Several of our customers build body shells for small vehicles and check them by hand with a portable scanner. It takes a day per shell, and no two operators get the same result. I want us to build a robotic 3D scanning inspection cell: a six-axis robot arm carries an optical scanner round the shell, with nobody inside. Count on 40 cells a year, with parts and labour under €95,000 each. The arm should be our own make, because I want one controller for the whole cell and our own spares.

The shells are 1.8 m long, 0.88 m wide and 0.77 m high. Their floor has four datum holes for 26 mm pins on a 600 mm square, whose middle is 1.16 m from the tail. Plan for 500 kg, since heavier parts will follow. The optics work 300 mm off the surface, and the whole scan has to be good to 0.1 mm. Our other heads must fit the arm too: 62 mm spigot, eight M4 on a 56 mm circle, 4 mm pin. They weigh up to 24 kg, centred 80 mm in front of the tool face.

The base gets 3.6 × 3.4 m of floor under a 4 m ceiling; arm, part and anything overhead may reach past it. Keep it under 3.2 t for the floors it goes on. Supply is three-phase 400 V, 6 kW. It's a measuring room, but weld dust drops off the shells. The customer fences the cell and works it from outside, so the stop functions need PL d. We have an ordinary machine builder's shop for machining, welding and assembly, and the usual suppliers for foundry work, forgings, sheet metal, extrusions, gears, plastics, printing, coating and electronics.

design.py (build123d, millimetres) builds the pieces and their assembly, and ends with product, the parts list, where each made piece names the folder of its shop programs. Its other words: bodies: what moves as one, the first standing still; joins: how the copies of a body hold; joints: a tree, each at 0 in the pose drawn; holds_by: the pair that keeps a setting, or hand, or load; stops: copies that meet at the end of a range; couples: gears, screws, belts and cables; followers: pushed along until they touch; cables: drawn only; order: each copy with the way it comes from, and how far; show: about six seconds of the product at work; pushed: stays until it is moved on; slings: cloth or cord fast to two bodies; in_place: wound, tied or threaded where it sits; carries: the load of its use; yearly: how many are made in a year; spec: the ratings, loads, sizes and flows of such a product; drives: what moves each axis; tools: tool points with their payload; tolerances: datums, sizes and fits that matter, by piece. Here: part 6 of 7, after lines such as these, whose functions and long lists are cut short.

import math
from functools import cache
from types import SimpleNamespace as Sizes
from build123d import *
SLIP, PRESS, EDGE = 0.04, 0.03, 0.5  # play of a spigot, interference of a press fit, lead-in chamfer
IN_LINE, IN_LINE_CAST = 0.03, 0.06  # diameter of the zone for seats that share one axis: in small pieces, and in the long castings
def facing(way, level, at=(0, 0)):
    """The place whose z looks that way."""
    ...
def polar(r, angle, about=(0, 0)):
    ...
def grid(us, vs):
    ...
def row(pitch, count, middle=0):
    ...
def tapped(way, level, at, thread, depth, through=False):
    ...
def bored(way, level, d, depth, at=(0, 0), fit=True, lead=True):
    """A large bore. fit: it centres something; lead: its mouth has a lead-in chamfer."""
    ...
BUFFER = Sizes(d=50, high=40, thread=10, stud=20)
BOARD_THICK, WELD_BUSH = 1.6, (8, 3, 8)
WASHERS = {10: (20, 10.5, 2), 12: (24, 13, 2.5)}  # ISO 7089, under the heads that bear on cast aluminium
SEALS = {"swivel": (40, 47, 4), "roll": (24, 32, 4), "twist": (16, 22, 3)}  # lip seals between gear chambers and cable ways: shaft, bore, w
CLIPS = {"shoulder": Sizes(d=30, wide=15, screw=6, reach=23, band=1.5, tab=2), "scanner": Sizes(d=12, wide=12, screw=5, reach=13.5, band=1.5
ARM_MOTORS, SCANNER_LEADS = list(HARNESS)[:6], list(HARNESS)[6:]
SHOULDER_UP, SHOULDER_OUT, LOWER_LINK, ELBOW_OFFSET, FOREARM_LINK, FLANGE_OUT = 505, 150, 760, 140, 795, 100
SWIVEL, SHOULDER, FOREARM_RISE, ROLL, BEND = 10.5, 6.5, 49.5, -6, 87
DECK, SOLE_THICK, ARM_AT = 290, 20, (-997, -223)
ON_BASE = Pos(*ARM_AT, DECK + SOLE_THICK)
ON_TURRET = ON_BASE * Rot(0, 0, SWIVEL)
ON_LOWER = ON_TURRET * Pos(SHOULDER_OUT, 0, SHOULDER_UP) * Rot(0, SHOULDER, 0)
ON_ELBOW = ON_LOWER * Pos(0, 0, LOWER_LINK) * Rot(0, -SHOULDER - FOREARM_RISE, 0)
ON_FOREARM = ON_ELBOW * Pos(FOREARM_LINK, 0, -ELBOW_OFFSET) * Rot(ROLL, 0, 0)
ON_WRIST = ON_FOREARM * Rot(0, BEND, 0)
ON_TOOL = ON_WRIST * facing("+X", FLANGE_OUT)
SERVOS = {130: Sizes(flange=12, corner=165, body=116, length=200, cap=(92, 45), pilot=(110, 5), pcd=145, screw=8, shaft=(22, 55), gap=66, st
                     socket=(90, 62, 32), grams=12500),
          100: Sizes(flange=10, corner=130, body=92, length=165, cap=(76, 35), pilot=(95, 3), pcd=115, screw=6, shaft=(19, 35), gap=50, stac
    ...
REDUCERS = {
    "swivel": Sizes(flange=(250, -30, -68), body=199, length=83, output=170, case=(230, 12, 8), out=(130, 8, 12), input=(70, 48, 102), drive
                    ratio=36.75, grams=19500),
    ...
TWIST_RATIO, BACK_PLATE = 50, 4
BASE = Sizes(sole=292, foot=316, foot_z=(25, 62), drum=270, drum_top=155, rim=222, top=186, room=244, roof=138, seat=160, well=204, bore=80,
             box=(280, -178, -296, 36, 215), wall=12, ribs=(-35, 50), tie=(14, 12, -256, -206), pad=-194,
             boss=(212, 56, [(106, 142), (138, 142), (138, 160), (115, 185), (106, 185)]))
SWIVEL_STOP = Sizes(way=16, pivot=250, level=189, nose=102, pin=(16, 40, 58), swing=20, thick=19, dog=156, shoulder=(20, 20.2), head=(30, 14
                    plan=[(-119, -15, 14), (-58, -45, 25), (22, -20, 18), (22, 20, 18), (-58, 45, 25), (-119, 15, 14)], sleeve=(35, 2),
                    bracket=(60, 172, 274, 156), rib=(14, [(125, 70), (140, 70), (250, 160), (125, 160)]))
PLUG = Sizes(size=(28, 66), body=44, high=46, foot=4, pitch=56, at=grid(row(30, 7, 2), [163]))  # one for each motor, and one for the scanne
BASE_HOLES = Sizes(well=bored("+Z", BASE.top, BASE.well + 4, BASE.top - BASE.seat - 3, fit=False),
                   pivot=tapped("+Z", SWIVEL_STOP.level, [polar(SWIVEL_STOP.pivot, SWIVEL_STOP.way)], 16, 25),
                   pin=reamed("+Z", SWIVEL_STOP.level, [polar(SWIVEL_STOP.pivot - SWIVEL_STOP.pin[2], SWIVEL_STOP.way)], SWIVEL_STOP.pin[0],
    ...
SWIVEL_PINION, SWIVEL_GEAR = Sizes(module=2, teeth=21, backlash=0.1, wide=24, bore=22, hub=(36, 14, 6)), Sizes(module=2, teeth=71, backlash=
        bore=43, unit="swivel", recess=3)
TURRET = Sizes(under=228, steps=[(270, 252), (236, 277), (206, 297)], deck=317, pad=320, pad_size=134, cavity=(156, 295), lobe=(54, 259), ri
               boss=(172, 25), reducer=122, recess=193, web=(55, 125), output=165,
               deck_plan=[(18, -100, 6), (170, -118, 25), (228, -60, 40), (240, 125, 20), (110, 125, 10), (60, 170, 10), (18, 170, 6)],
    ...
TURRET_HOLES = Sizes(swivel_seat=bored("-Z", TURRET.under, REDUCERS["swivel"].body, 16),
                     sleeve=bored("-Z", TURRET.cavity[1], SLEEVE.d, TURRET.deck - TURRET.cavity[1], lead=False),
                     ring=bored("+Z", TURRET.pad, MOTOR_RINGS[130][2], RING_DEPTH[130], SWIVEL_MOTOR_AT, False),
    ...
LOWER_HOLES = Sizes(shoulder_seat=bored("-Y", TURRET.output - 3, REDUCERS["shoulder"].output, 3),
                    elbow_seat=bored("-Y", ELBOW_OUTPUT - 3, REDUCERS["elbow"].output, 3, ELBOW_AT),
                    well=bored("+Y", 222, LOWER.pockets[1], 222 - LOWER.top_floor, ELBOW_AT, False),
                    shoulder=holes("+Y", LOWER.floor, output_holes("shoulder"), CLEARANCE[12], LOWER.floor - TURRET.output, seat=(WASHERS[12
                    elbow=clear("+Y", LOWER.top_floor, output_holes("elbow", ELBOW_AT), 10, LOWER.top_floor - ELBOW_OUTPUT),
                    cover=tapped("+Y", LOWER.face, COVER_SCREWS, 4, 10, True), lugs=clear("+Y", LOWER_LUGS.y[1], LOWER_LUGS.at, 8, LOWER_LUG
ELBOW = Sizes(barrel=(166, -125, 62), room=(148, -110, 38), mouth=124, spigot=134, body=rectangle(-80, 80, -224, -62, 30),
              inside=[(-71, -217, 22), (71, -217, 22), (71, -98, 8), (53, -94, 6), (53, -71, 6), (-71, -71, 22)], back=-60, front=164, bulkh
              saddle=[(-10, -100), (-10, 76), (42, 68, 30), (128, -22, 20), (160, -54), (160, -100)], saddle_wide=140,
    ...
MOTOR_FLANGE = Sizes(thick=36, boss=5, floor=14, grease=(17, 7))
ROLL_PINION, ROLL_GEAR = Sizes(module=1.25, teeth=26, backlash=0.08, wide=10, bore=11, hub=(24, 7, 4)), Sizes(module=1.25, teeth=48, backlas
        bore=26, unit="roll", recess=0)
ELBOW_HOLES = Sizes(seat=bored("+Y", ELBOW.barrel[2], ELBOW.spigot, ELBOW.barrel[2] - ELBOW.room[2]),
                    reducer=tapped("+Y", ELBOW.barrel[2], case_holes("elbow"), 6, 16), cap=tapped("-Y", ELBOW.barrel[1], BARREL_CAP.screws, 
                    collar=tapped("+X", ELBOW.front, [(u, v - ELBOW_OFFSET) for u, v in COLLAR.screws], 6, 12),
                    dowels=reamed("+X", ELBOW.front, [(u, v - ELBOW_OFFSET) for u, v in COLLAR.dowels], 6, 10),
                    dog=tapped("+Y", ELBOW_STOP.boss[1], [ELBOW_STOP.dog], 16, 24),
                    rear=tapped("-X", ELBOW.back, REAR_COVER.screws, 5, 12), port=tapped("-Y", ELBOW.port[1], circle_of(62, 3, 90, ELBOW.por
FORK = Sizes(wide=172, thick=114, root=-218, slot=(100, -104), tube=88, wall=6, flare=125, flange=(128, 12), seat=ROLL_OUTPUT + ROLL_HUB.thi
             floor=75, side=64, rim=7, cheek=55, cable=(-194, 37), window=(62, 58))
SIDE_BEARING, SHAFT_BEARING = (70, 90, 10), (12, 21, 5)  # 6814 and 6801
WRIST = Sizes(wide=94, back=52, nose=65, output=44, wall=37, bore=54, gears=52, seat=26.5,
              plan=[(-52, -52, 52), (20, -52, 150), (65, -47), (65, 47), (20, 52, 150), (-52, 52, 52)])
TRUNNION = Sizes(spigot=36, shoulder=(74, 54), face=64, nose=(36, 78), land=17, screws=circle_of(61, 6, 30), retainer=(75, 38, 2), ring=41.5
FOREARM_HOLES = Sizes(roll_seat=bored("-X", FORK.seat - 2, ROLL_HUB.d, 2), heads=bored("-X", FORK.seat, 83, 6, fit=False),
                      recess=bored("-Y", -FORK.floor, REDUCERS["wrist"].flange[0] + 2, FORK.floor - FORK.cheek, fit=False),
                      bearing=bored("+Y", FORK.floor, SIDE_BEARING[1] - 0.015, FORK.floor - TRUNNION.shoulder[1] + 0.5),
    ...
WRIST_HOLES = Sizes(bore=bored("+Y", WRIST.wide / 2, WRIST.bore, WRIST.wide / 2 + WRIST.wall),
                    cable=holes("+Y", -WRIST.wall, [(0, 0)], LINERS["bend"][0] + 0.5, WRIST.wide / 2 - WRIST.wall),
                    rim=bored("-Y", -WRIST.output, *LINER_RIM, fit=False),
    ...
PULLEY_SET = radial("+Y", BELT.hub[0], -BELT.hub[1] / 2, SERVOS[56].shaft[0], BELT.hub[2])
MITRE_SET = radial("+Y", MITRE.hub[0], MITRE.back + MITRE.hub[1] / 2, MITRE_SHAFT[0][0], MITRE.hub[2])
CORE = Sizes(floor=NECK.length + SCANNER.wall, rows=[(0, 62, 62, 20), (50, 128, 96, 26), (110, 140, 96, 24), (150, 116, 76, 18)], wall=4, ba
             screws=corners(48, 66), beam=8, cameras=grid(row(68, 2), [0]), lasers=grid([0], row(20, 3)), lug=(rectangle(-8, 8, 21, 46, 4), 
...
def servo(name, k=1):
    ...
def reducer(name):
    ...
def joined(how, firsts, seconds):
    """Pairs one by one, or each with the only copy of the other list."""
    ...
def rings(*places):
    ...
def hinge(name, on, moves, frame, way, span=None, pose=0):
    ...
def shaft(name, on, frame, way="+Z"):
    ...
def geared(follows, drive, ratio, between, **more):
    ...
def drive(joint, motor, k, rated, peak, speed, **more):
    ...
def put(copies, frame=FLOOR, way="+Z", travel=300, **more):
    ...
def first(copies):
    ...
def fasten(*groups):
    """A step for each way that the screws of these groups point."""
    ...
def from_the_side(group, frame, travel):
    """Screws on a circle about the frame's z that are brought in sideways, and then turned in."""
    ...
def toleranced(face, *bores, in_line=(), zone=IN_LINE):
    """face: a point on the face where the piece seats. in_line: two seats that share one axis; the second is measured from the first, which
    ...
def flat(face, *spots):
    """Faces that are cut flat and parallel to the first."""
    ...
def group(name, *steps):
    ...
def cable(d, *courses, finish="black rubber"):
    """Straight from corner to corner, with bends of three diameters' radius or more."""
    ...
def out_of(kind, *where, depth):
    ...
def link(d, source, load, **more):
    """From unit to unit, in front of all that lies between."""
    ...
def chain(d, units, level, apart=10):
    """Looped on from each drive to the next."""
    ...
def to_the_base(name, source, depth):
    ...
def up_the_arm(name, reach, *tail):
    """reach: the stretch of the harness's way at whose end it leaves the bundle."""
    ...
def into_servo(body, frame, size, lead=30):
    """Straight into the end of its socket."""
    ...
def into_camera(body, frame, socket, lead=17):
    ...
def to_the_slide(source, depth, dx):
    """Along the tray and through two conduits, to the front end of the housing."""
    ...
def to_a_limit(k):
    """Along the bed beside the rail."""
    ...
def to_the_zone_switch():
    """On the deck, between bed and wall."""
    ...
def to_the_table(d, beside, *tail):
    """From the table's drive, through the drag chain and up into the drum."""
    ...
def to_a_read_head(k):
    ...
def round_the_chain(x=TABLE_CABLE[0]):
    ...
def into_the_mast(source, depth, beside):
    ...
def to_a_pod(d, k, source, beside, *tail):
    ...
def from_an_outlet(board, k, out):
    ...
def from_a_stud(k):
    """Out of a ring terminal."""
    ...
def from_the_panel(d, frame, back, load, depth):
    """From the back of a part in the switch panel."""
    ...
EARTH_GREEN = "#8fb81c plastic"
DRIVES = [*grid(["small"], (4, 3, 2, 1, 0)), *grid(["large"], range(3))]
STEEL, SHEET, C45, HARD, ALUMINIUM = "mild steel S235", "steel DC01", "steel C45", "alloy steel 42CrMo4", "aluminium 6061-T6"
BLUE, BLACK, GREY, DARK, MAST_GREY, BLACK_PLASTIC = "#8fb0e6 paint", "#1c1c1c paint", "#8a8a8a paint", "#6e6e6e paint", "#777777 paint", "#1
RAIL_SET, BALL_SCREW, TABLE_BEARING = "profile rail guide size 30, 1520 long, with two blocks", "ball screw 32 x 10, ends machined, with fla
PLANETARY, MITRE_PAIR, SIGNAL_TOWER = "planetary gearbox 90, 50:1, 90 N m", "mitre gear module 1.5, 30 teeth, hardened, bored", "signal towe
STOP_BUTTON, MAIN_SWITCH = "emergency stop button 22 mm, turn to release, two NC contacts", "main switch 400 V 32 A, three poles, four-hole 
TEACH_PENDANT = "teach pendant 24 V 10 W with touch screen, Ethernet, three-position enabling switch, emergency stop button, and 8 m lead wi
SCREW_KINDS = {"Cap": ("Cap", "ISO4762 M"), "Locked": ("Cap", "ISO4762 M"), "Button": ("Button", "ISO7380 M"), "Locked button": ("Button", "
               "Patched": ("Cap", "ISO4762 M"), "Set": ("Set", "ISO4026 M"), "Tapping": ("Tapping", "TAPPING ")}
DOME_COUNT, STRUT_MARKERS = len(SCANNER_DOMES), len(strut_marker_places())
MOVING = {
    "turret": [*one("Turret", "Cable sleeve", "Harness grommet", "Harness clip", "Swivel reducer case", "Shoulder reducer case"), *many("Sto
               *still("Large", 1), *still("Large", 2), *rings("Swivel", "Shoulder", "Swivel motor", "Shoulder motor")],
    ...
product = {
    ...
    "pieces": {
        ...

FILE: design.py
        **made(SHEET, DARK, "Cabinet post", "Front panel", "Side panel", "Switch panel", "Service panel", "Mounting plate", "Pendant holder"),
        **made(STEEL, DARK, "Cabinet floor", "Cabinet roof", "Door bar"),
        **servo_pieces("Large", 130, "3 kW 9.5 N m", BLUE), **servo_pieces("Elbow", 100, "1.3 kW 4.1 N m", BLACK),
        **servo_pieces("Small", 56, "400 W 1.27 N m", BLACK), **servo_pieces("Table", 80, "750 W 2.4 N m", BLACK),
        **reducer_pieces("Swivel", "swivel", "hollow cycloidal reducer 36.75:1, 980 N m, with main bearing and seals", BLUE),
        **reducer_pieces("Shoulder", "shoulder", "cycloidal reducer 141:1, 1000 N m, with main bearing, seals and input gear"),
        **reducer_pieces("Elbow", "elbow", "cycloidal reducer 126:1, 450 N m, with main bearing, seals and input gear", BLUE),
        **reducer_pieces("Roll", "roll", "hollow strain wave reducer size 32, 50:1, sealed, with cross roller bearing"),
        **reducer_pieces("Bend", "wrist", "hollow strain wave reducer size 20, 80:1, high-torque series, 61 N m mean, sealed, with cross roller bearing"),
        **reducer_pieces("Twist", "wrist", "hollow strain wave reducer size 20, 50:1, high-torque series, 33 N m rated, sealed, with cross roller bearing"),
        **{screw_name(kind, d, length): {"bought": f"{SCREW_KINDS[kind][1]}{d}x{length}"} for _, kind, d, length, _ in SCREWS.values()},
        "Switch nut": {"bought": "ISO4035 M12x1"}, "Eye nut": {"bought": "ISO4032 M10"}, "Earth nut": {"bought": "ISO4032 M6"},
        "Tower nut": {"bought": "ISO4032 M20"},
        "Base dowel": {"bought": "ISO2338 12x32"}, "Collar dowel": {"bought": "ISO2338 6x20"}, "Stop pin": {"bought": "ISO2338 16x40"},
        "Bracket dowel": {"bought": "ISO2338 8x16"}, "Table dowel": {"bought": "ISO2338 10x30"},
        **{f"Washer M{d}": {"bought": f"ISO7089 M{d}"} for d in WASHERS},
        "Shoulder screw": bought("shoulder screw ISO 7379, 20 x 20, M16", "blackened steel", HARD, 155, threads=[stud(16, 0, -SWIVEL_STOP.thread[1])]),
        **{f"{axis.capitalize()} seal": bought(f"rotary shaft seal {shaft} x {bore} x {wide}, FKM, without spring", "black rubber", "rubber FKM", bore / 14)
           for axis, (shaft, bore, wide) in SEALS.items()},
        **{f"{place} O-ring": {"bought": "ORING {}x{}".format(*ring.size), "material": "rubber NBR"} for place, ring in O_RINGS.items()},
        "Star knob": bought("star knob 63 with stud M16 x 16", "black plastic", "PA6-GF30", 110, threads=[stud(FIXTURE.thread, 0, -FIXTURE.knob[3])]),
        "Tracker bar": bought("carbon fibre tube 84 x 2, 800 long, with a 36 cable hole", BLACK_PLASTIC, "carbon fibre", 640),
        **{f"{name} diamond pin": bought(f"hardened diamond locating pin {size}", "steel", "bearing steel 100Cr6", grams)
           for name, size, grams in (("Base", "12 x 32", 24), ("Collar", "6 x 20", 3.4), ("Flange", "4 x 10", 0.8))},
        "Side bearing inner ring": bought("sealed thin section ball bearing 6814-2RS, 70 x 90 x 10", "steel", "bearing steel 100Cr6", 55),
        "Side bearing outer ring": bought("sealed thin section ball bearing 6814-2RS, 70 x 90 x 10", "steel", "bearing steel 100Cr6", 85),
        "Shaft bearing inner ring": {"bought": "BEARING 6801"}, "Shaft bearing outer ring": {"bought": "BEARING 6801"},
        "Flanged pulley": bought("timing pulley HTD 5M, 28 teeth, flanged, bore 11 with keyway and set screw thread", "aluminium", ALUMINIUM, 56, PULLEY_SET),
        "Gear key": bought("parallel key DIN6885 A 3 x 3 x 10", "steel", C45, 0.7),
        "Pulley key": bought("parallel key DIN6885 A 4 x 4 x 10", "steel", C45, 1.2),
        "Bend belt": bought("timing belt HTD 500-5M-9", "black rubber", "rubber CR", 18),
        "Twist belt": bought("timing belt HTD 425-5M-9", "black rubber", "rubber CR", 15),
        "Driving mitre gear": bought(MITRE_PAIR + " 10, with keyway and set screw thread", "blackened steel", C45, 105, MITRE_SET),
        "Hollow mitre gear": bought(MITRE_PAIR + " 19, with centring cup and six screw holes", "blackened steel", C45, 115),
        "Levelling foot": bought("levelling foot M20 x 60 with hexagon socket, base 100, 20 kN", "zinc steel", STEEL, 720,
                                 threads=[stud(FOOT.thread, FOOT.high + FOOT.nut[1], FRAME_UNDER - 4)]),
        "Buffer": bought("rubber buffer 50 x 40 with stud M10", "black rubber", "rubber NR", 135, threads=[stud(BUFFER.thread, 0, -BUFFER.stud)]),
        "Harness grommet": bought("split clamping grommet for nine cables, for a 36 bore", "black rubber", "rubber NBR", 18),
        "Clamping grommet": bought("split clamping grommet for seven cables, for a 36 hole", "black rubber", "rubber NBR", 12),
        **{name: bought(f"rubber-lined P-clip for a bundle of {CLIPS[where].d}", "black rubber", STEEL, grams)
           for name, where, grams in (("Harness clip", "shoulder", 18), ("Scanner clip", "scanner", 7))},
        **{name: bought(title, "black rubber", "rubber NBR", grams) for name, title, grams in (
            ("Cable grommet", "ribbed push-in grommet for a 36 hole", 5), ("Drum grommet", "ribbed grip grommet for a 24 hole and three cables", 5),
            ("Sole grommet", "ribbed push-in grommet for a 90 hole", 45), ("Mains grommet", "ribbed grip grommet for a 24 hole and a 14 cable", 4),
            ("Inlet trim", "ribbed edge trim, joined to a frame 120 x 300, with a 6 rubber sheet bonded in and slit at 23 cable holes", 300),
            ("Earth trim", "ribbed edge trim for a 100 hole in 5 plate", 11), ("Tray trim", "rubber edge trim for 2 sheet, 288 long", 11), ("Deck plug", "ribbed blanking plug for a 22 hole", 5),
            ("Fork grommet", "split grip grommet for a 16 hole and three 5 cables", 2),
            ("Mast grommet", "ribbed push-in grommet for a 25 hole", 4), ("Stop pad", "rubber stop sleeve 32 x 15 for an M16 head", 7))},

        "Chain end": bought("end bracket of a drag chain 40 x 20, bend radius 50, 775 long", "black plastic", "PA6-GF30", 20),
        "Weld bush": bought("tapped weld bush M3, 8 x 8", "copper", STEEL, 2.7, tapped("+Z", WELD_BUSH[2], [(0, 0)], WELD_BUSH[1], WELD_BUSH[2], True)),
        "Standoff": bought("hexagon standoff M3 x 30, male and female", "brass", "brass C360", 6,
                           threads=[stud(3, 0, -6), *threads(tapped("+Z", DRIVER_BOARD.standoff, [(0, 0)], 3, 8))]),
        "Harness connector": bought("keyed hybrid motor connector pair: 3 poles and earth 630 V 40 A, 8 screened signal poles", "grey plastic", "PC", 90),
        "Scanner connector": bought("keyed hybrid connector pair: two screened GigE inserts, 6 poles 24 V 4 A", "grey plastic", "PC", 90),
        "Camera": bought("industrial camera 5 MP, 24 V 3 W, with lens, flange, GigE socket and socket for supply and trigger", BLACK, ALUMINIUM, 110),
        "Line laser": bought("blue line laser module 450 nm, class 2, 5 V 0.5 W, 12 x 36", "brass", "brass C360", 15),
        "Marker set": bought("six self-adhesive retro-reflective markers, 13 across", "white plastic", "PET", 0.3),
        "Strut marker": bought("self-adhesive retro-reflective marker, 10 across", "white plastic", "PET", 0.1),
        "Light strip": bought("green LED light bar 24 V 2 W", "#2fae4a plastic", "PC", 6),
        "Rail": bought(RAIL_SET, "steel", "bearing steel 100Cr6", 6800), "Rail block": bought(RAIL_SET, "steel", "bearing steel 100Cr6", 880, BLOCK_THREADS),
        "Ball screw": bought(BALL_SCREW, "steel", HARD, 7200,
                             threads=[{**stud(SCREW.journal[0], 0, 0, 1.5), "from": [0, SCREW.thread[0] - SCREW.journal[1], 0],
                                       "to": [0, SCREW.thread[0] - SUPPORT.fixed, 0]}]),
        "Ball nut": bought(BALL_SCREW, "steel", HARD, 950),
        "Lock nut": bought(BALL_SCREW, "blackened steel", C45, 95, threads=[{**stud(SCREW.journal[0], 0, 16, 1.5), "male": False}]),
        "Fixed bearing unit": bought("fixed bearing support unit for a 25 journal, two angular contact bearings", "blackened steel", C45, 2300),
        "Floating bearing unit": bought("floating bearing support unit for a 25 journal", "blackened steel", C45, 1050),
        "Coupling": bought("bellows clamp coupling 16 / 20, 20 N m", "aluminium", ALUMINIUM, 160),
        "Limit switch": bought("inductive proximity switch M12 x 1, 24 V, NC, range 4 mm", "nickel", "brass C360", 25,
                               threads=[stud(LIMIT.d, 0, -LIMIT.length, 1)]),
        "Zone switch": bought("inductive safety switch M12 x 1, 24 V, PL d, two outputs, range 4 mm", "nickel", "brass C360", 25,
                              threads=[stud(LIMIT.d, 0, -LIMIT.length, 1)]),
        "Front bellows": bought("folding way cover 1000 wide, 11 folds, with ribs", "#8a8a8a cloth", "fabric", 3100),
        "Back bellows": bought("folding way cover 1000 wide, 12 folds, with ribs", "#8a8a8a cloth", "fabric", 3400),
        "Table bearing inner ring": bought(TABLE_BEARING, "steel", "bearing steel 100Cr6", 9500),
        "Table bearing outer ring": bought(TABLE_BEARING, "steel", "bearing steel 100Cr6", 11800, SLEWING_HOLES.outer),
        "Scale ring": bought("scale ring 380 x 390 x 14 of an absolute inductive angle encoder, 5 arc seconds", "steel", "stainless steel 420", 660),
        "Read head": bought("read head of an absolute inductive angle encoder, 5 V 1 W, with safe position output", "aluminium", ALUMINIUM, 110),
        "Gearbox case": bought(PLANETARY, BLACK, ALUMINIUM, 2500, *vars(GEARBOX_THREADS).values()), "Gearbox input": bought(PLANETARY, "steel", HARD, 260),
        "Gearbox output": bought(PLANETARY, "steel", HARD, 640),
        "Car body": bought("sheet steel car body shell, the work piece", "steel", SHEET, 85000, prop=True),
        "Eye bolt": bought("eye bolt DIN 580 M10", "zinc steel", C45, 110, threads=[stud(EYE.thread, 0, -EYE.shank)]),
        "Earth stud": bought("flanged weld stud M6 x 16, for protective earth", "copper", STEEL, 6,
                             threads=[stud(EARTH_STUD.thread, EARTH_STUD.flange[1], EARTH_STUD.length)]),
        "Earth terminal": bought("insulated crimp ring terminal M6, 4 to 6 mm2", "tin", "copper", 2),
        "Earth washer": bought("toothed lock washer DIN 6798 A 6.4", "zinc steel", "spring steel", 0.4),
        "Mains gland": bought("cable gland M25 x 1.5 for cables of 11 to 17", "grey plastic", "PA6", 18, threads=[stud(GLAND.thread, 0, -GLAND.entry, 1.5)]),
        "Gland nut": bought("gland lock nut M25 x 1.5", "grey plastic", "PA6", 3, threads=[{**stud(GLAND.thread, 0, GLAND.nut[1], 1.5), "male": False}]),
        "Tower stem": bought(SIGNAL_TOWER, "chrome", ALUMINIUM, 150, threads=[stud(TOWER.thread, 0, -TOWER.shank)]),
        "Yellow lamp": bought(SIGNAL_TOWER, "#f2ea1e plastic", "PC", 70), "Green lamp": bought(SIGNAL_TOWER, "#55b030 plastic", "PC", 70),
        "Red lamp": bought(SIGNAL_TOWER, "#e81c1c plastic", "PC", 70),
        "Large servo drive": bought("servo drive 400 V 3 kW, 25 A peak, with brake output, safe torque off, and safe speed and position limits", "dark grey plastic", "PC-ABS V0", 2700),
        "Small servo drive": bought("servo drive 400 V 1 kW, 9 A peak, with brake output, safe torque off, safe speed and position limits, and inputs for two read heads", "dark grey plastic", "PC-ABS V0", 1300),
        "Power supply": bought("power supply 400 V to 24 V 20 A, with fuse and current limit", "aluminium", ALUMINIUM, 1300),
        "Safety relay": bought("programmable safety relay 24 V, PL e, ten two-channel inputs, two pairs of outputs, one delayed, and safety over EtherCAT", "yellow plastic", "PA6 V0", 300),
        **{name: bought(f"circuit breaker 400 V, three poles, C {amps} A", "white plastic", "PA6 V0", 380)
           for name, amps in (("Circuit breaker", 25), ("Supply breaker", 6), ("Large drives breaker", 20), ("Small drives breaker", 10))},
        "Contactor": bought("contactor 400 V 25 A, coil 24 V, with mirror contact", "grey plastic", "PA6 V0", 450),
        "Fuse module": bought("electronic fuse module 24 V, eight channels, 1 to 6 A", "grey plastic", "PA6 V0", 250),
        "Earth bar": bought("protective earth terminal bar, twelve ways, 10 mm2", "brass", "brass C360", 300),
        "Motion controller": bought("eight-axis EtherCAT motion controller 24 V 30 W, with pendant port", "grey plastic", "PC-ABS V0", 900),
        "Computer": bought("fanless industrial computer 24 V 120 W with six GigE ports, USB-C display port, and fused 24 V and trigger outputs", BLACK, ALUMINIUM, 5200),
        "Emergency stop": bought(STOP_BUTTON, "red plastic", "PA6", 35, threads=[stud(SWITCHES.barrel, 0, -16, 1.5)]),
        "Stop contacts": bought(STOP_BUTTON, "grey plastic", "PA6 V0", 25),
        "Stop ring": bought(STOP_BUTTON, "black plastic", "PA6", 2, threads=[{**stud(SWITCHES.barrel, 0, 6, 1.5), "male": False}]),
        "Teach pendant": bought(TEACH_PENDANT, "dark grey plastic", "PC-ABS V0", 1200), "Pendant button": bought(TEACH_PENDANT, "red plastic", "PA6", 20),
        "Monitor": bought("touch monitor 12 inch 15 W, rear panel mount, picture, touch and supply over USB-C", BLACK, ALUMINIUM, 1900, MONITOR_THREADS),
        **{name: bought(title, finish, "PA6", 25, threads=[stud(SWITCHES.barrel, 0, -BUTTONS.thread, 1.5)]) for name, title, finish in (
            ("Reset button", "push button 22 mm, blue, one NO contact, 24 V 2 A", "blue plastic"),
            ("Start button", "push button 22 mm, green, one NO contact, 24 V 2 A", "green plastic"),
            ("Mode switch", "key switch 22 mm, teach and automatic, maintained, one NO and one NC contact, 24 V 2 A", "black plastic"))},
        "Button nut": bought("panel nut M22 x 1.5", "black plastic", "PA6", 2, threads=[{**stud(SWITCHES.barrel, 0, BUTTONS.nut[1], 1.5), "male": False}]),
        **{name: bought(title, "nickel", "brass C360", 20, threads=[stud(SAFETY_SOCKET.thread, 0, -SAFETY_SOCKET.shank, 1.5)]) for name, title in (
            ("Safety socket", "M12 panel socket, 12 poles, 24 V 1.5 A"), ("Pendant socket", "screened M12 panel socket, 17 poles, 24 V 1.5 A"),
            ("Network socket", "M12 panel socket, X-coded, GigE"))},
        "Socket nut": bought("panel nut M16 x 1.5", "nickel", "brass C360", 3, threads=[{**stud(SAFETY_SOCKET.thread, 0, SAFETY_SOCKET.nut[1], 1.5), "male": False}]),
        "Main switch": bought(MAIN_SWITCH, "black plastic", "PA6 V0", 170, SWITCH_THREADS), "Switch knob": bought(MAIN_SWITCH, "red plastic", "PA6", 40),
        "Fan": bought("fan 120 x 38, 24 V 6 W", "black plastic", "PBT-GF30", 260, FAN_THREADS),
        "Fan mat": bought("filter mat 138 across, 5 thick, with self-adhesive hook-and-loop tape", "#8a8a8a cloth", "fabric", 6),
        "Vent mat": bought("filter mat 290 x 128, 5 thick, with self-adhesive hook-and-loop tape", "#8a8a8a cloth", "fabric", 15),
    },
    "bodies": {"frame": ["Arm deck-1"], **{body: [*copies, *[name for g in SCREWS if SCREWS[g][0] == body for name in screws(g)]]
                                           for body, copies in MOVING.items()}},
    "joins": [
        *[pair for beam in many("Side beam", 2) for pair in joined("weld", [*many("Joist", 7), "Arm deck-1", "Slide deck-1"], [beam])],
        *joined("weld", many("Joist", 4), one("Arm deck")), *joined("weld", many("Joist", 4, 4), one("Slide deck")),
        *joined("weld", many("Foot pad", 6), many("Side beam", 2)), *joined("weld", many("Foot pad", 2, 7), many("Joist", 2, 2)),
        *joined("weld", [*one("Long skirt", "Back skirt", "Sole plate", "Conduit"), "Short skirt-2", *many("Lifting pad", 2)], one("Arm deck")),
        *joined("weld", [*one("Long skirt", "Back skirt", "Short skirt", "Mast pad"), *many("Conduit", 3, 2), *many("Lifting pad", 2, 3)], one("Slide deck")),
        *joined("weld", many("Lifting pad", 4), many("Side beam", 2)), *joined("weld", one("Cable tray"), many("Joist", 4, 3)),
        *joined("glue", many("Plinth corner", 4), ["Short skirt-1", "Short skirt-2", "Short skirt-2", "Short skirt-1"]),
        *joined("glue", many("Plinth corner", 4), one("Back skirt", "Back skirt", "Long skirt", "Long skirt")),
        *joined("press", one("Base dowel", "Base diamond pin"), one("Sole plate")),
        *joined("press", one("Collar dowel", "Collar diamond pin"), one("Elbow housing")),
        *joined("press", one("Cable sleeve", "Flange diamond pin", "Side bearing outer ring"), one("Turret", "Tool flange", "Forearm")),
        *joined("press", many("Shaft bearing inner ring", 2), one("Mitre shaft")),
        *joined("press", [*many("Shaft bearing outer ring", 2), "Side bearing inner ring-1"], one("Wrist trunnion")),
        *joined("press", one("Harness grommet", "Sole grommet", "Drum grommet", "Inlet trim", "Earth trim"),
                one("Cable sleeve", "Sole plate", "Drum floor", "Arm deck", "Cabinet floor")),
        *joined("glue", many("Tray trim", 2), one("Cable tray")),
        *joined("press", many("Clamping grommet", 3), one("Lower arm", "Lower arm", "Elbow housing")), ["Fork grommet-1", "Forearm-1", "press"],
        *joined("press", [*many("Cable grommet", 4), "Mains grommet-1"], one(*["Slide deck"] * 3, "Saddle", "Back skirt")),
        *joined("press", many("Stop pad", 4), [*screws("shoulder stops"), *screws("lever's nose"), *screws("elbow dog")]), ["Nose sleeve-1", "Stop pad-3", "press"],
        *joined("press", many("Deck plug", len(FEET + LIFTS)), ["Arm deck-1" if x < PLINTH.seam else "Slide deck-1" for x, _ in FEET + LIFTS]),
        *joined("press", one("Swivel seal", "Roll seal", "Twist seal", "Roll cable bush", "Stop pin"), one("Swivel gear", "Roll gear", "Liner elbow", "Roll collar", "Base")),
        *joined("press", many("Bracket dowel", 2), one("Drum floor")), *joined("press", many("Table dowel", 2), one("Table gear")),
        *joined("glue", one("Liner elbow", "Liner elbow", "Twist liner"), one("Wrist body", "Bend liner", "Tool flange")),
        *joined("weld", many("Weld bush", 8), one(*["Box lid"] * 4, *["Mounting plate"] * 4)), *joined("weld", many("Drive web", 2), one("Drive bracket")),
        *joined("glue", many("Strut marker", STRUT_MARKERS), one("Cage front")),
        ["Cage front-1", "Cage back-1", "glue"], *joined("glue", many("Line laser", 3), one("Optical beam")),
        *joined("glue", many("Marker set", DOME_COUNT + 8), many("Marker dome", DOME_COUNT + 8)),
        *joined("weld", one("Mast post", "Post cap", "Mast tube", "Boom", "Riser", "Mast head"), one("Mast foot", "Mast post", "Post cap", "Mast tube", "Boom", "Riser")),
        ["Mast grommet-1", "Mast tube-1", "press"], ["Mast cap-1", "Mast tube-1", "glue"],
        *joined("glue", [*many("Camera pod", 2), *many("Bar collar", 2)], one("Tracker bar")), ["Light strip-1", "Tracker housing-1", "glue"],
        *joined("weld", [*many("Rail bar", 2), *many("End stop", 2), *many("Switch post", 2), "Zone post-1"], one("Slide bed")),
        *joined("weld", many("Bellows ledge", 2), many("Slide wall", 2)),
        *joined("clamp", one("Coupling"), one("Ball screw", "Table servo rotor")),
        *[pair for wall in many("Slide wall", 2) for pair in joined("weld", one("Front end", "Back end"), [wall])],
        *joined("weld", one("Front lid", "Back lid") * 2, [*one("Front end", "Back end"), *many("Bellows frame", 2)]),
        *joined("glue", one("Front bellows", "Back bellows") * 2, [*many("Bellows frame", 2), "Saddle-1", "Saddle-1"]),  # self-adhesive hook-and-loop tape, so that they peel off for service
        *joined("weld", one("Drum", "Bearing stand", "Stand ring"), one("Drum floor", "Drum floor", "Bearing stand")),
        *joined("weld", many("Head bracket", 2), one("Stand ring")), ["Scale ring-1", "Table bearing outer ring-1", "press"],
        *[pair for sheet in one("Cabinet floor", "Cabinet roof")
          for pair in joined("weld", [*many("Cabinet post", 4), *one("Front panel", "Side panel", "Switch panel", "Mounting plate")], [sheet])],
        *[pair for bar in many("Door bar", 2) for pair in joined("weld", many("Cabinet post", 2, 2), [bar])],
        *joined("weld", many("Earth stud", 4), one(*["Cabinet floor"] * 3, "Service panel")),
        ["Pendant holder-1", "Switch panel-1", "weld"], ["Teach pendant-1", "Pendant holder-1", "rests"],
        *joined("glue", one("Fan mat", "Vent mat"), one("Switch panel", "Service panel")),  # hook-and-loop tape again
    ],
    "joints": [
        hinge("swivel", "frame", "turret", ON_BASE, "+Z", (-180, 180), SWIVEL - 90),
        hinge("shoulder", "turret", "lower arm", ON_LOWER, "+Y", (-105, 155), SHOULDER),  # the arm's own range; past 125 it reaches the deck, so the controller's zone ends there
        hinge("elbow", "lower arm", "elbow", ON_ELBOW, "-Y", (-60, 240), SHOULDER + FOREARM_RISE),  # against the lower arm: 150 to each side of stretched
        hinge("roll", "elbow", "forearm", ROLL_UNIT, "+Z", (-200, 200), ROLL),
        hinge("bend", "forearm", "wrist", ON_WRIST, "+Y", (-150, 150), BEND),  # the bare flange's range; with the scanner on, the controller's zone ends at 130
        hinge("twist", "wrist", "tool", ON_TOOL, "+Z", (-455, 455)),
        {"name": "slide", "type": "slide", "on": "frame", "moves": "carriage", "at": spot(CARRIAGE_AT), "axis": [0, 1, 0], "range": row(STROKE, 2)},
        hinge("table", "carriage", "table", SLEWING_AT, "+Z", (-180, 180)),  # it may turn only while the zone switch sees the carriage: further on, this body's tail would come near the mast
        hinge("stop lever", "frame", "stop lever", STOP_LEVER_AT, "+Z", row(2 * SWIVEL_STOP.swing, 2)),
        {**hinge("tracker tilt", "frame", "tracker", ON_TRACKER, "+X"), "holds_by": ["Bar clamp-1", "Tracker bar-1"]},
        shaft("swivel input", "turret", SWIVEL_GEAR_AT), shaft("swivel rotor", "turret", SWIVEL_ROTOR, "-Z"), shaft("shoulder rotor", "turret", SHOULDER_MOTOR),
        shaft("elbow rotor", "elbow", ELBOW_MOTOR),
        shaft("roll input", "elbow", ROLL_GEAR_AT, "-Z"), shaft("roll rotor", "elbow", ROLL_ROTOR),
        shaft("bend input", "forearm", BEND_UNIT), shaft("bend rotor", "forearm", WRIST_ROTORS["bend"], "-Z"),
        shaft("twist input", "wrist", TWIST_UNIT), shaft("mitre shaft", "wrist", TRUNNION_AT * Pos(0, 0, TRUNNION.face)),
        shaft("twist rotor", "forearm", WRIST_ROTORS["twist"]),
        shaft("slide screw", "frame", SCREW_AT, "+Y"), shaft("table pinion", "carriage", GEARBOX_AT), shaft("table rotor", "carriage", TABLE_MOTOR),
    ],
    "stops": [{"joint": "slide", "at": at, "between": ["Carriage plate-1", buffer]} for at, buffer in zip(row(STROKE, 2), many("Buffer", 2))]
    + [{"joint": "stop lever", "at": at, "between": one("Stop lever", "Stop pin")} for at in row(2 * SWIVEL_STOP.swing, 2)],
    "followers": [{"joint": "stop lever", "between": ["Nose sleeve-1", *screws("swivel dog")], "pushed": True}],
    "couples": [
        geared("swivel input", "swivel", REDUCERS["swivel"].ratio, ["Swivel reducer input", "Swivel reducer output"], unit=True),
        geared("swivel rotor", "swivel input", -SWIVEL_GEAR.teeth / SWIVEL_PINION.teeth, ["Swivel pinion", "Swivel gear"]),
        geared("shoulder rotor", "shoulder", REDUCERS["shoulder"].ratio, ["Shoulder reducer input", "Shoulder reducer output"], unit=True),
        geared("elbow rotor", "elbow", REDUCERS["elbow"].ratio, ["Elbow reducer input", "Elbow reducer output"], unit=True),
        geared("roll input", "roll", -REDUCERS["roll"].ratio, ["Roll reducer input", "Roll reducer output"], unit=True),
        geared("roll rotor", "roll input", -ROLL_GEAR.teeth / ROLL_PINION.teeth, ["Roll pinion", "Roll gear"]),
        geared("bend input", "bend", -REDUCERS["wrist"].ratio, ["Bend reducer input", "Bend reducer output"], unit=True),
        {"follows": "bend rotor", "drive": "bend input", "between": ["Flanged pulley-1", "Bend pulley-1"], "belt": "Bend belt-1"},
        geared("twist input", "twist", -TWIST_RATIO, ["Twist reducer input", "Twist reducer output"], unit=True),
        geared("mitre shaft", "twist input", -1, ["Driving mitre gear", "Hollow mitre gear"]),
        {"follows": "twist rotor", "drive": "mitre shaft", "between": ["Flanged pulley-2", "Flanged pulley-3"], "belt": "Twist belt-1"},
        geared("slide screw", "slide", -360 / SCREW.lead, ["Ball screw", "Ball nut"], unit=True),
        geared("table pinion", "table", -TABLE_GEAR.teeth / TABLE_PINION.teeth, ["Table pinion", "Table gear"]),
        geared("table rotor", "table pinion", GEARBOX_RATIO, ["Gearbox input", "Gearbox output"], unit=True),
    ],
    "drives": [drive("swivel", "Large", 1, 930, 2000, 197), drive("shoulder", "Large", 2, 1000, 2500, 190), drive("elbow", "Elbow", 1, 430, 1030, 210),
               drive("roll", "Small", 1, 76, 210, 410),
               drive("bend", "Small", 2, 52, 96, 410), drive("twist", "Small", 3, 32, 73, 620, **{"with": "bend"}), drive("slide", "Table", 1, 1350, 4000, 300),
               drive("table", "Table", 2, 540, 860, 30)],
    "tools": [{"on": "Tool flange-1", "at": spot(ON_TOOL), "payload_kg": 24}],
    "slings": [[name, "frame", "carriage"] for name in one("Front bellows", "Back bellows")],
    "tolerances": {"Base": toleranced((BASE.sole / 2 - 10, 0, 0), BASE_HOLES.seat),
                   "Turret": toleranced((SHOULDER_OUT + TURRET.recess / 2 - 4, TURRET.reducer, SHOULDER_UP), TURRET_HOLES.swivel_seat, TURRET_HOLES.pilot,
                                        in_line=(TURRET_HOLES.shoulder_seat, TURRET_HOLES.shoulder_pilot), zone=IN_LINE_CAST),
                   "Lower arm": toleranced((0, TURRET.output, 0), LOWER_HOLES.shoulder_seat, LOWER_HOLES.elbow_seat),
                   "Elbow housing": toleranced((ELBOW.barrel[0] / 2 - 5, ELBOW.barrel[2], 0), ELBOW_HOLES.seat),
                   "Elbow motor flange": toleranced((ELBOW.barrel[0] / 2 - 5, 0, MOTOR_FLANGE.thick),
                                                    in_line=(bored("+Z", MOTOR_FLANGE.thick, REDUCERS["elbow"].body, MOTOR_FLANGE.thick - MOTOR_FLANGE.floor),
                                                             bored("+Z", MOTOR_FLANGE.floor, SERVOS[100].pilot[0], MOTOR_FLANGE.floor))),
                   "Forearm": toleranced((REDUCERS["wrist"].flange[0] / 2 - 1, -FORK.cheek, 0), FOREARM_HOLES.roll_seat,
                                         in_line=(FOREARM_HOLES.bend_seat, FOREARM_HOLES.bearing), zone=IN_LINE_CAST),
                   "Wrist body": toleranced((0, WRIST.wide / 2, WRIST.back - 10), WRIST_HOLES.twist_seat, in_line=(WRIST_HOLES.bore, WRIST_HOLES.bend_seat)),
                   "Wrist trunnion": {"general": "ISO 2768-mK", "datums": [[TRUNNION.shoulder[0] / 2 - 2, 0, WRIST.wide / 2], [(WRIST.bore - SLIP) / 2, 0, WRIST.wide / 2 - 2]],
                                      "features": [{"at": [SIDE_BEARING[0] / 2 + 0.01, 0, TRUNNION.face - SIDE_BEARING[2] / 2], "size": "js6", "position": IN_LINE}]},
                   "Carriage plate": flat(*[(x, 0, 0) for x in row(BED.gauge, 2)], (0, 0, CARRIAGE.thick)), "Saddle": flat((0, 0, 0)),
                   "together": [["Table gear", "Table plate"], ["Drum floor", "Drive bracket"]]},
    "carries": [{"on": ["Table plate-1"], "newtons": 5000}],
    # From that breaker, in 4 mm2: through two contactors in series to a C 20 (2.5 mm2, three large drives) and a C 10 (1.5 mm2, five small drives); and to a C 6 (1.5 mm2, power supply).
    # 24 V 20 A, 17 A drawn, through the fuse module: computer 6 A, controller and signal tower 3 A, safety relay 1 A, logic and brakes of the large and of the small drives 6 A each, fan 1 A, tracker lamps 2 A.
    # Earth: the mains cable's earth core goes to the earth bar; from there a wire to each drive, to the power supply and to a stud on the cabinet's floor, which bonds deck and service panel.
    # Each motor's earth core bonds the link that it is bolted to, and a wire from the connectors bonds the arm's base.
    # Stop, in two channels: the buttons on cabinet and pendant, and the guard's door switches and stop buttons over their socket, drop the safety relay. It tells the controller, which ramps down;
    # half a second later it takes every drive's safe-torque-off input, so that the brakes close, and opens both contactors, whose mirror contacts it watches.
    # The relay also takes the reset button, the mode switch, the pendant's enabling switch and the zone switch. In teach mode the axes move only while the enabling switch is held, at 250 mm/s at most.
    # Zone: while the zone switch doesn't see the carriage, the relay stops the cell unless the table's read heads show it within 3 degrees of square. The drives' safe position limits keep the arm inside the guard.
    # Command: computer to controller, and from there one EtherCAT line through safety relay and all eight drives. The limit switches and the start button go to the controller's inputs, the pendant to its port (24 V, Ethernet).
    # The computer's six GigE ports: four cameras, controller, and the network socket, by which programs come and results go. It feeds the touch monitor over USB-C.
    # The table's drive closes its position loop on the two read heads (5 V from the drive), and the computer takes their angle with each frame of the scan.
    # Swivel, shoulder, elbow: large drives 1 to 3 (25 A peak); roll, bend, twist: small drives 1 to 3 (9 A peak); each by a hybrid cable (phases, earth, brake, encoder) over a 40 A connector of its own.
    # Slide, table: small drives 4 and 5, by hybrid cables under the deck. Battery board 1 keeps the turns of the arm's six encoders, by a lead to each connector; board 2 those of slide and table, by a lead to the signal plug of each drive.
    # Scanner, over its connector: a GigE cable from the computer to each camera, and one (24 V 1 A, triggers) to the laser driver board, which feeds and triggers cameras and lasers.
    # Tracker, up the mast: from the computer a GigE cable and a lead for supply and trigger to each camera; from the fuse module a lead to each lamp board and to the light strip.
    "cables": [
        cable(14, via("frame", SKIRTS[2] * facing("-Y", 0, MAINS_INLET.at), (0, 0, 2)), via("frame", ON_CABINET, (*CABINET.mains, MAINS_INLET.at[1] - DECK), (*CABINET.mains, SWITCHES.main[1] - 120)),
              via("frame", MAIN_AT, *[(0, 0, -CABINET.sheet - SWITCHES.body[1] - out) for out in (60, 0)])),
        cable(10, via("frame", MAIN_AT, *[(0, SWITCHES.body[0] / 2 + out, -30) for out in (0, 34)]), out_of("breaker", 0, "upper", depth=200)[::-1]),
        link(10, ("breaker", 0), ("contactor", 0, "upper")), link(10, ("contactor", 0, "lower", -5), ("contactor", 1, "upper", 5)),
        link(10, ("contactor", 1), ("breaker", 2, "upper", -10)), link(10, ("breaker", 2, "upper", 2), ("breaker", 3, "upper", 10)),
        link(10, ("breaker", 0, "lower", -11), ("breaker", 1, "upper")), link(7, ("breaker", 1), ("supply", 0, "upper")),
        link(8, ("breaker", 2), ("large", 2, "upper", 20)), *chain(8, DRIVES[5:], "upper", 20),
        link(7, ("breaker", 3, "lower", 10), ("small", 4, "upper", 10)), *chain(7, DRIVES[:5], "upper", 15),
        link(7, ("supply", 0), ("fuses", 0, "upper")),
        *[link(4, ("fuses", 0, *channel), load) for channel, load in ((("lower", -10), ("computer", 0, "upper", -100)), ((0, 10), ("controller", 0, "upper", -38)),
                                                                      ((0, 0), ("relay", 0, "lower", -8)), (("upper", 10), ("small", 0, 25, -10)), ((0, -10), ("large", 0, 25, -20)))],
        *chain(4, DRIVES[:5], 25), *chain(4, DRIVES[5:], 25),
        cable(3, out_of("fuses", 0, "lower", -3, depth=150), via("frame", FAN_AT, (0, 40, 70), (0, 40, 38))),
        cable(4, via("frame", MAIN_AT, *[(20, 0, -CABINET.sheet - SWITCHES.body[1] - out) for out in (0, 20)]), out_of("earth", 0, "upper", depth=230)[::-1], finish=EARTH_GREEN),
        *[link(4, ("earth", 0, 48 - 12 * k), (*unit, "lower", -10), finish=EARTH_GREEN) for k, unit in enumerate([*DRIVES[::-1], ("supply", 0)])],
        cable(4, out_of("earth", 0, depth=225), via("frame", ON_CABINET, (55, 166, 55), (62, 132, 28)), from_a_stud(2)[::-1], finish=EARTH_GREEN),
        cable(4, from_a_stud(0), via("frame", ON_CABINET, (48, -85, 34)), from_a_stud(4)[::-1], finish=EARTH_GREEN),
        cable(4, from_a_stud(1), via("frame", ON_CABINET, (45, 40, 120), (200, 30, 60)), from_a_stud(3)[::-1], finish=EARTH_GREEN),
        cable(3, from_a_stud(5), via("frame", ON_BASE, (-115, -222, 110), (-97, -222, 110), (-97, -222, PLUG.at[0][1] - PLUG.body / 2)), finish=EARTH_GREEN),
        from_the_panel(4, STOP_AT, 47, ("relay", 0, "upper", -9), 232),
        *[from_the_panel(4, at, SAFETY_SOCKET.shank, ("relay", 0, 0, across), depth) for at, across, depth in zip(SAFETY_SOCKETS, (-8, 0), (238, 244))],
        from_the_panel(5, SAFETY_SOCKETS[1], SAFETY_SOCKET.shank, ("controller", 0, "upper", -20), 250),
        from_the_panel(5, SAFETY_SOCKETS[2], SAFETY_SOCKET.shank, ("computer", 0, "upper", -130), 256),

        *[from_the_panel(3, at, BUTTONS.deep, load, depth) for at, load, depth in zip(
            BUTTONS_AT, (("relay", 0, "lower", -3), ("controller", 0, "upper", -8), ("relay", 0, "lower", 2)), (226, 220, 214))],
        from_the_panel(5, MONITOR_AT, CABINET.sheet + MONITOR.body[2], ("computer", 0, "upper", -118), 262),
        cable(7, via("frame", SAFETY_SOCKETS[1], *[(0, 0, SAFETY_SOCKET.flange[1] + SAFETY_SOCKET.nose[1] + out) for out in (0, 45)]),
              via("frame", PENDANT_AT, *[(PENDANT.size[0] / 2 + out, v, PENDANT.size[2] / 2) for out, v in ((45, PENDANT.size[1]), (45, PENDANT.lead), (0, PENDANT.lead))])),
        *[link(4, ("relay", 0, "upper", 6 * k - 3), ("contactor", k, "lower", 9)) for k in range(2)], link(4, ("relay", 0, 0, 8), ("controller", 0, "lower", -38)),
        link(4, ("relay", 0, "upper", 9), ("small", 4, 0, 10)), *chain(4, DRIVES, 0),
        link(5, ("computer", 0, "upper", 100), ("controller", 0, "lower", 30)), link(5, ("controller", 0, "upper", 30), ("small", 4, -25, 10)), *chain(5, DRIVES, -25),
        cable(5, out_of("controller", 0, "upper", depth=310), via("frame", ON_CABINET, (140, -100, 1095), (*CABINET.tower, 1075)), via("frame", TOWER_AT, (0, 0, TOWER.stem[1]))),
        *[cable(2, from_an_outlet(1, k, 220 + 4 * k), out_of("small", 3 + k, 12, 0, depth=224 + 4 * k)[::-1]) for k in range(2)],
        *[cable(2, from_an_outlet(0, k, 14 + 3 * k), via("frame", at, (0, 0, PLUG.high + 26 - 3 * k), (0, 0, PLUG.high))) for k, at in enumerate(PLUGS[:6])],
        *[to_the_base(name, (*unit, "lower", -4), depth) for name, unit, depth in zip(ARM_MOTORS, grid(("large", "small"), range(3)), (255, 255, 255, 242, 242, 242))],
        *[to_the_base(name, ("computer", 0, "lower", 20 * k + 20), 242) for k, name in enumerate(SCANNER_LEADS)],
        up_the_arm("swivel", IN_THE_SWIVEL, via("turret", ON_TURRET, (-8, 0, 440)), via("turret", SWIVEL_MOTOR, (75, 54, -223), (16, 54, -223))),
        up_the_arm("shoulder", IN_THE_SWIVEL, via("turret", ON_TURRET, (0, -8, 372), (SHOULDER_OUT, -30, 385)), into_servo("turret", SHOULDER_MOTOR, 130)),
        up_the_arm("elbow", TO_THE_ELBOW, via("elbow", ON_ELBOW, (-5, 25, -125), (72, 10, -100), (66, -10, 0), (53, -60, 0), (53, -111, 0))),
        up_the_arm("roll", TO_THE_ELBOW, via("elbow", ON_ELBOW, (-15, 20, -140), (-5, -55, -186)), into_servo("elbow", ROLL_MOTOR, 56, 28)),
        up_the_arm("bend", TO_THE_WRIST, into_servo("forearm", WRIST_MOTORS["bend"], 56)),
        up_the_arm("twist", TO_THE_WRIST, into_servo("forearm", WRIST_MOTORS["twist"], 56, 68)),
        up_the_arm("scanner", TO_THE_SCANNER, via("tool", CORE_AT, (-40, 15, 94), (-40, -26, 100)),
                   via("tool", DRIVER_BOARD_AT, *[(*DRIVER_BOARD.plug, z) for z in (18, BOARD_THICK)])),
        up_the_arm("left camera", TO_THE_SCANNER, into_camera("tool", SCANNER_CAMERAS[0], "data")),
        up_the_arm("right camera", TO_THE_SCANNER, via("tool", CORE_AT, (-48, 15, 86), (-48, -34, 86), (44, -34, 92)), into_camera("tool", SCANNER_CAMERAS[1], "data")),
        *[cable(3, via("tool", DRIVER_BOARD_AT, *[(math.copysign(1.5 * DRIVER_BOARD.camera_pitch, x), 0, z) for z in (BOARD_THICK, 21)]), into_camera("tool", at, "power", 11))
          for (x, _), at in zip(CORE.cameras, SCANNER_CAMERAS)],
        *[cable(1.4, via("tool", BEAM_AT, *[(x + lead, y, z) for z in (-DRIVER_BOARD.standoff, -14)])) for x, y in CORE.lasers for lead in row(2, 2)],
        cable(8, to_the_slide(("small", 3), 270, 0), via("frame", ON_SLIDE, (0, DECK_CABLES[1][1], SCREW.axis), (85, -1080, SCREW.axis)), into_servo("frame", SLIDE_MOTOR, 80, 41)),
        to_a_limit(0), to_a_limit(1), to_the_zone_switch(), to_the_table(8, 0, into_servo("carriage", TABLE_MOTOR, 80)[1:]), to_a_read_head(0), to_a_read_head(1),
        cable(18, via("frame", CHAIN_ENDS[0], (0, CHAIN.link, 10)), round_the_chain(), via("carriage", CHAIN_ENDS[1], (0, CHAIN.link, 10))),  # the links of the drag chain round that cable
        *[to_a_pod(5, k, ("computer", 0, "lower", -130 + 10 * k), (2.6 - 5.2 * k, 0), into_camera("tracker", TRACKER_CAMERAS[k], "data")) for k in range(2)],
        *[to_a_pod(3, k, ("computer", 0, "lower", -110 + 10 * k), polar(7, 55 + 70 * k), into_camera("tracker", TRACKER_CAMERAS[k], "power")) for k in range(2)],
        *[to_a_pod(3, k, ("fuses", 0, "lower", 4 + 4 * k), polar(7, 305 - 70 * k), via("tracker", LAMP_BOARDS[k], *[(*LAMP_BOARD.wires, z) for z in (-84, 0)])) for k in range(2)],
        cable(3, into_the_mast(("fuses", 0, "lower", 12), 285, polar(7, 90)), via("frame", ON_TRACKER, (0, 6, -52), (0, 45, -45), (0, 62, -7), (0, 88, -7))),
    ],
    "order": [
        first("Side beam-1"), put(many("Joist", 7), way="+Y"), put("Side beam-2", way="+Y"), put(many("Foot pad", len(FEET)), way="-Z", travel=40),
        put("Arm deck-1"), put("Slide deck-1"), put([*many("Lifting pad", 4), *many("Conduit", 4), "Cable tray-1"], way="-Z"),
        *[put(name, at, "-Y") for name, at in zip(["Long skirt-1", "Short skirt-1", "Back skirt-1", "Short skirt-2"], SKIRTS)],
        put(one("Sole plate", "Mast pad")), put(many("Plinth corner", 4)), put(many("Levelling foot", len(FEET)), way="-Z", travel=30),
        put(one("Base dowel", "Base diamond pin"), travel=30),
        put([*many("Deck plug", len(FEET + LIFTS)), "Sole grommet-1", *many("Cable grommet", 2, 2)], travel=40), put("Cable grommet-1", way="-Z"),
        put("Mains grommet-1", way="+Y", travel=20),
        put("Tray trim-1", way="-X", travel=20), put("Tray trim-2", way="+X", travel=20),
        put("Earth terminal-5", travel=30), put("Earth washer-5", travel=30), *fasten("deck earth"),
        group("bed", first("Slide bed-1"), put([*many("Rail bar", 2), *many("End stop", 2), *many("Switch post", 2), "Zone post-1"]),
              *[put(f"Buffer-{k + 1}", at, travel=60) for k, at in enumerate(END_STOPS)],
              put(many("Limit switch", 2), LIMITS[0], "-Z", 60), put(many("Switch nut", 4)[::2], LIMITS[0], travel=25),
              put(many("Switch nut", 4)[1::2], LIMITS[0], "-Z", 45),
              put("Zone switch-1", ZONE_SWITCH, "-Z", 60), put("Switch nut-5", ZONE_SWITCH, travel=16), put("Switch nut-6", ZONE_SWITCH, "-Z", 45)),
        put("@bed"), *fasten("bed"), put(many("Rail", 2)), *fasten("rails"),
        *[put(many("Rail block", 4)[k::2], way=way, travel=700) for k, way in enumerate(("-Y", "+Y"))],
        group("screw", first(one("Ball screw", "Ball nut")), put("Nut block-1", way="+Y", travel=700), *fasten("ball nut"),
              put("Fixed bearing unit-1", way="-Y", travel=120), put("Lock nut-1", way="-Y", travel=80),
              put("Floating bearing unit-1", way="+Y", travel=40), put("Coupling-1", way="-Y", travel=40)),
        put("@screw"), *fasten("supports"), put("Slide motor bracket-1", way="-Y", travel=60), *fasten("slide bracket"),
        put(servo("Table", 1), way="-Y", travel=60), *fasten("slide motor"),
        group("carriage", first("Carriage plate-1"), put("Saddle-1"), *fasten("saddle"), put(["Cable grommet-4", "Chain end-2"], way="-Z", travel=30),
              *fasten("chain on the saddle")),
        put("@carriage"), *fasten("blocks", "nut block"), put("Chain end-1"), *fasten("chain on the deck"),
        group("housing", first(many("Slide wall", 2)), *[put(f"Bellows ledge-{k + 1}", at, "-X", 30) for k, at in enumerate(WALLS)],
              put(one("Front end", "Back end")), put(one("Front lid", "Back lid")), put(many("Bellows frame", 2), way="-Z")),
        put("@housing"), *fasten("walls"), put(one("Front bellows", "Back bellows")),
        group("drum", first("Drum floor-1"), put("Bearing stand-1"), put("Stand ring-1"),
              *[put(f"Head bracket-{k}", at, "+Y", 40) for k, at in enumerate(HEAD_BRACKETS, 1)], put("Drum-1"), put("Drum grommet-1")), put("@drum"),
        put(list(screws("drum"))),
        group("bracket", first("Drive bracket-1"), *[put(f"Drive web-{k}", way=way, travel=20) for k, way in ((1, "-X"), (2, "+X"))]),
        group("table drive", first(one("Gearbox case", "Gearbox input", "Gearbox output")), put(servo("Table", 2), way="-Z", travel=60), *fasten("table motor"),
              put("@bracket"), *fasten("gearbox"), put("Table pinion-1", travel=40), *fasten("table pinion")),
        group("table bearing", first(one("Table bearing inner ring", "Table bearing outer ring")), put("Scale ring-1", way="-Z", travel=30)),
        put("@table drive"), *fasten("drive bracket"), put("@table bearing"), *fasten("slewing ring"), put(many("Read head", 2)), *fasten("read heads"),
        put("Table gear-1"), put(many("Bracket dowel", 2)), put("Table plate-1"), *fasten("table"), put(many("Table dowel", 2), travel=50),
        put(many("Fixture post", 4)), *fasten("posts"),
        *[group(f"dome {k}", first(f"Marker dome-{k}"), put(f"Marker set-{k}", at, travel=30)) for k, at in enumerate(SCANNER_DOMES + TABLE_DOMES, 1)],
        put([f"@dome {DOME_COUNT + 1 + k}" for k in range(8)]), *fasten("table domes"),
        *[group(f"{axis} gear", first(f"{axis.capitalize()} gear-1"), put(f"{axis.capitalize()} seal-1", SEALS_AT[axis], way, 10))
          for axis, way in (("swivel", "-Z"), ("roll", "+Z"))],
        group("swivel unit", first(reducer("Swivel")), put(rings("Swivel"), travel=50), put("@swivel gear", travel=40), *fasten("swivel gear")),
        group("swivel motor", first(servo("Large", 1)), put("Swivel pinion-1", way="-Z", travel=45), *fasten("swivel pinion")),
        group("roll motor", first(servo("Small", 1)), put("Roll pinion-1", COLLAR_AT, travel=30), *fasten("roll pinion")),
        group("collar", first("Roll collar-1"), put("Roll cable bush-1", COLLAR_AT, "-Z", 110), put(rings("Roll motor"), COLLAR_AT, "-Z", 10)),
        group("motor flange", first("Elbow motor flange-1"), put(rings("Elbow motor"), ELBOW_MOTOR, "-Z", 10)),
        group("shoulder unit", first(reducer("Shoulder")), put(rings("Shoulder"), SHOULDER_UNIT, "-Z", 90)),
        group("elbow unit", first(reducer("Elbow")), put(rings("Elbow"), ELBOW_UNIT, "-Z", 40)),
        group("roll unit", first(reducer("Roll")), put(rings("Roll"), COLLAR_AT, "-Z", 40), put("@roll gear", COLLAR_AT, "-Z", 30), *fasten("roll gear")),
        group("elbow", first("Elbow housing-1"), put("@motor flange", ON_ELBOW, "+Y", 40), put("Clamping grommet-3", ON_ELBOW, "+Y", 40),
              put("@elbow unit", ON_ELBOW, "+Y", 80), *fasten("elbow case", "elbow grease", "elbow dog"), put("Stop pad-4", ON_ELBOW, "+Y", 30),
              put(one("Collar dowel", "Collar diamond pin"), COLLAR_AT, travel=30), put("@collar", COLLAR_AT), *fasten("collar"),
              put("@roll unit", COLLAR_AT, travel=100), *fasten("roll case"),
              put("Roll hub-1", COLLAR_AT, travel=20), *fasten("roll hub"), put(servo("Elbow"), ON_ELBOW, "-Y", 260), put("@roll motor", COLLAR_AT, "-Z", 280),
              *fasten("elbow motor", "roll motor", "roll grease"),
              put("Barrel cap-1", BARREL_CAP_AT, travel=60), put("Rear cover-1", REAR_COVER_AT, travel=40), put("Port cap-1", PORT_CAP_AT, travel=20),
              *fasten("barrel cap", "rear cover", "port cap")),
        *[group(f"{axis} motor", first(servo("Small", k + 2)), put(f"Motor plate-{k + 1}", SIDES[axis], travel=40), *fasten(f"{axis} motor"),
                put(f"Flanged pulley-{k + 1}", SIDES[axis], travel=30), *fasten(f"{axis} motor pulley")) for k, axis in enumerate(SIDES)],
        group("trunnion", first("Wrist trunnion-1"), put(rings("Trunnion"), TRUNNION_AT, "-Z", 10),
              put(one("Side bearing inner ring", "Side bearing outer ring"), TRUNNION_AT, travel=40),
              put("Bearing retainer-1", TRUNNION_AT, travel=30),
              put(one("Shaft bearing inner ring", "Shaft bearing outer ring"), TRUNNION_AT, "-Z", 20), put("Mitre shaft-1", TRUNNION_AT, "-Z", 90),
              put(["Shaft bearing inner ring-2", "Shaft bearing outer ring-2"], TRUNNION_AT, travel=40),
              put("Shaft spacer-1", TRUNNION_AT, travel=30), put(one("Gear key", "Pulley key"), MITRE_SHAFT_AT, "+X", 10),
              put("Driving mitre gear-1", TRUNNION_AT, "-Z", 30), put("Flanged pulley-3", TRUNNION_AT, travel=30), *fasten("mitre gear", "shaft pulley")),
        group("bend unit", first(reducer("Bend")), put("Bend liner-1", BEND_OUTPUT, travel=70)),
        group("twist unit", first(reducer("Twist")), put(rings("Twist"), TWIST_UNIT, "-Z", 30), put("Hollow mitre gear-1", TWIST_UNIT, "-Z", 30), *fasten("hollow mitre gear")),
        group("liner elbow", first("Liner elbow-1"), put("Twist seal-1", ON_TOOL, travel=10)),
        group("flange", first("Tool flange-1"), put("Flange diamond pin-1", ON_TOOL, travel=20), put("Twist liner-1", ON_TOOL, "-Z", 30)),
        group("forearm", first("Forearm-1"), put("Wrist body-1", ON_FOREARM, "+X"), put("@bend unit", SIDES["bend"], travel=90),
              *fasten("bend case", "bend output"), put("Bend pulley-1", SIDES["bend"], travel=20), *fasten("bend pulley"),
              put("@liner elbow", TRUNNION_AT, travel=140), put("@trunnion", TRUNNION_AT, travel=90), *fasten("trunnion"),
              put("@twist unit", TWIST_UNIT, travel=80), *fasten("twist case", "wrist grease"), put("@flange", ON_TOOL, travel=100), *fasten("tool flange"),
              *[put(f"@{axis} motor", at, travel=170) for axis, at in SIDES.items()], {"put": one("Bend belt", "Twist belt"), "in_place": "wound"},  # an endless belt is slipped on with a pulley, and tensioned by the slots
              *fasten("motor plates"), put("Fork grommet-1", SIDES["bend"], travel=30), put("Cable guide-1", SIDES["bend"], travel=40), *fasten("cable guide"),
              *[put(f"Fork {piece}-{k + 1}", at, travel=40) for k, at in enumerate(FORK_COVERS) for piece in ("gasket", "cover")],
              *fasten("fork covers")),
        group("lower arm", first("Lower arm-1"), put(many("Clamping grommet", 2), ON_LOWER, "-Y", 20)),
        group("stop lever", first("Stop lever-1"), *fasten("lever's nose"), put("Stop pad-3", travel=30), put("Nose sleeve-1", travel=30)),
        group("base", first("Base-1"), put("Stop pin-1", travel=30), put("@stop lever", travel=40), put("Shoulder screw-1", travel=50)),
        group("lid", first("Box lid-1"), put(many("Weld bush", 4), LID_AT, "-Z", 10), put("Battery board-1", LID_AT, "-Z", 10), *fasten("battery board 1")),
        group("arm", first("Turret-1"), put("@swivel unit", way="-Z", travel=100), *fasten("swivel case"), put("Cable sleeve-1", travel=180),
              put("Harness grommet-1", travel=30), *fasten("swivel dog"), put("@base", way="-Z", travel=100), *fasten("swivel output"),
              put(rings("Swivel motor"), travel=10), put("@swivel motor", travel=80), *fasten("swivel motor", "swivel grease"), put("@shoulder unit", SHOULDER_UNIT, travel=140),
              put("Harness clip-1", SHOULDER_CLIP, travel=40), *fasten("shoulder case", "shoulder grease", "shoulder clip"),
              put(rings("Shoulder motor"), SHOULDER_MOTOR, "-Z", 10), put(servo("Large", 2), SHOULDER_MOTOR, "-Z", 80), *fasten("shoulder motor", "shoulder stops"),
              put(many("Stop pad", 2), SHOULDER_UNIT, travel=30), put("@lower arm", ON_LOWER, "+Y", 60), put("@elbow", ON_LOWER, "-Y", 40),
              put([*many("Washer M12", 8), *many("Washer M10", 8)], ON_LOWER, "+Y", 80), *fasten("shoulder output", "elbow output"),
              put("Arm cover-1", ON_LOWER, "+Y", 20), *fasten("arm cover"), put("@forearm", COLLAR_AT, travel=40),
              *from_the_side("roll output", ON_FOREARM * facing("+X", 0), 150),
              put([*many("Harness connector", 6), "Scanner connector-1", "Earth terminal-6"], LID_AT, travel=120), put("Earth washer-6", LID_AT, travel=120),
              *fasten("plugs", "base earth"), put("@lid", LID_AT, travel=40), *fasten("box lid")),
        put("@arm", travel=40), *from_the_side("base", ON_BASE, 300),
        group("optics", first("Optical beam-1"), put([*many("Camera", 2), *many("Line laser", 3)], BEAM_AT, travel=60), *fasten("scanner cameras"),
              put(many("Standoff", 4), BEAM_AT, "-Z", 20), put("Laser driver board-1", BEAM_AT, "-Z", 30), *fasten("driver board")),
        put("Scanner neck-1", ON_TOOL, travel=20), *fasten("neck"), put("Cage back-1", ON_TOOL, travel=20), put("Core shell-1", ON_TOOL, travel=120),
        *fasten("core"), {"put": ["Scanner clip-1"], "path": [[round(v, 2) for v in Plane(ON_TOOL).from_local_coords(move) - ON_TOOL.position] for move in ((0, 0, 20), (0, -15, 0), (0, 0, 60))]},
        *fasten("scanner clip"), put("@optics", ON_TOOL, travel=60), *fasten("beam"),
        put("Cage front-1", ON_TOOL, travel=120),
        *[put(f"@dome {k}", at, travel=10) for k, at in enumerate(SCANNER_DOMES, 1)], *fasten("scanner domes"),
        *[put(f"Strut marker-{k}", ON_TOOL * at, travel=10) for k, at in enumerate(strut_marker_places(), 1)],
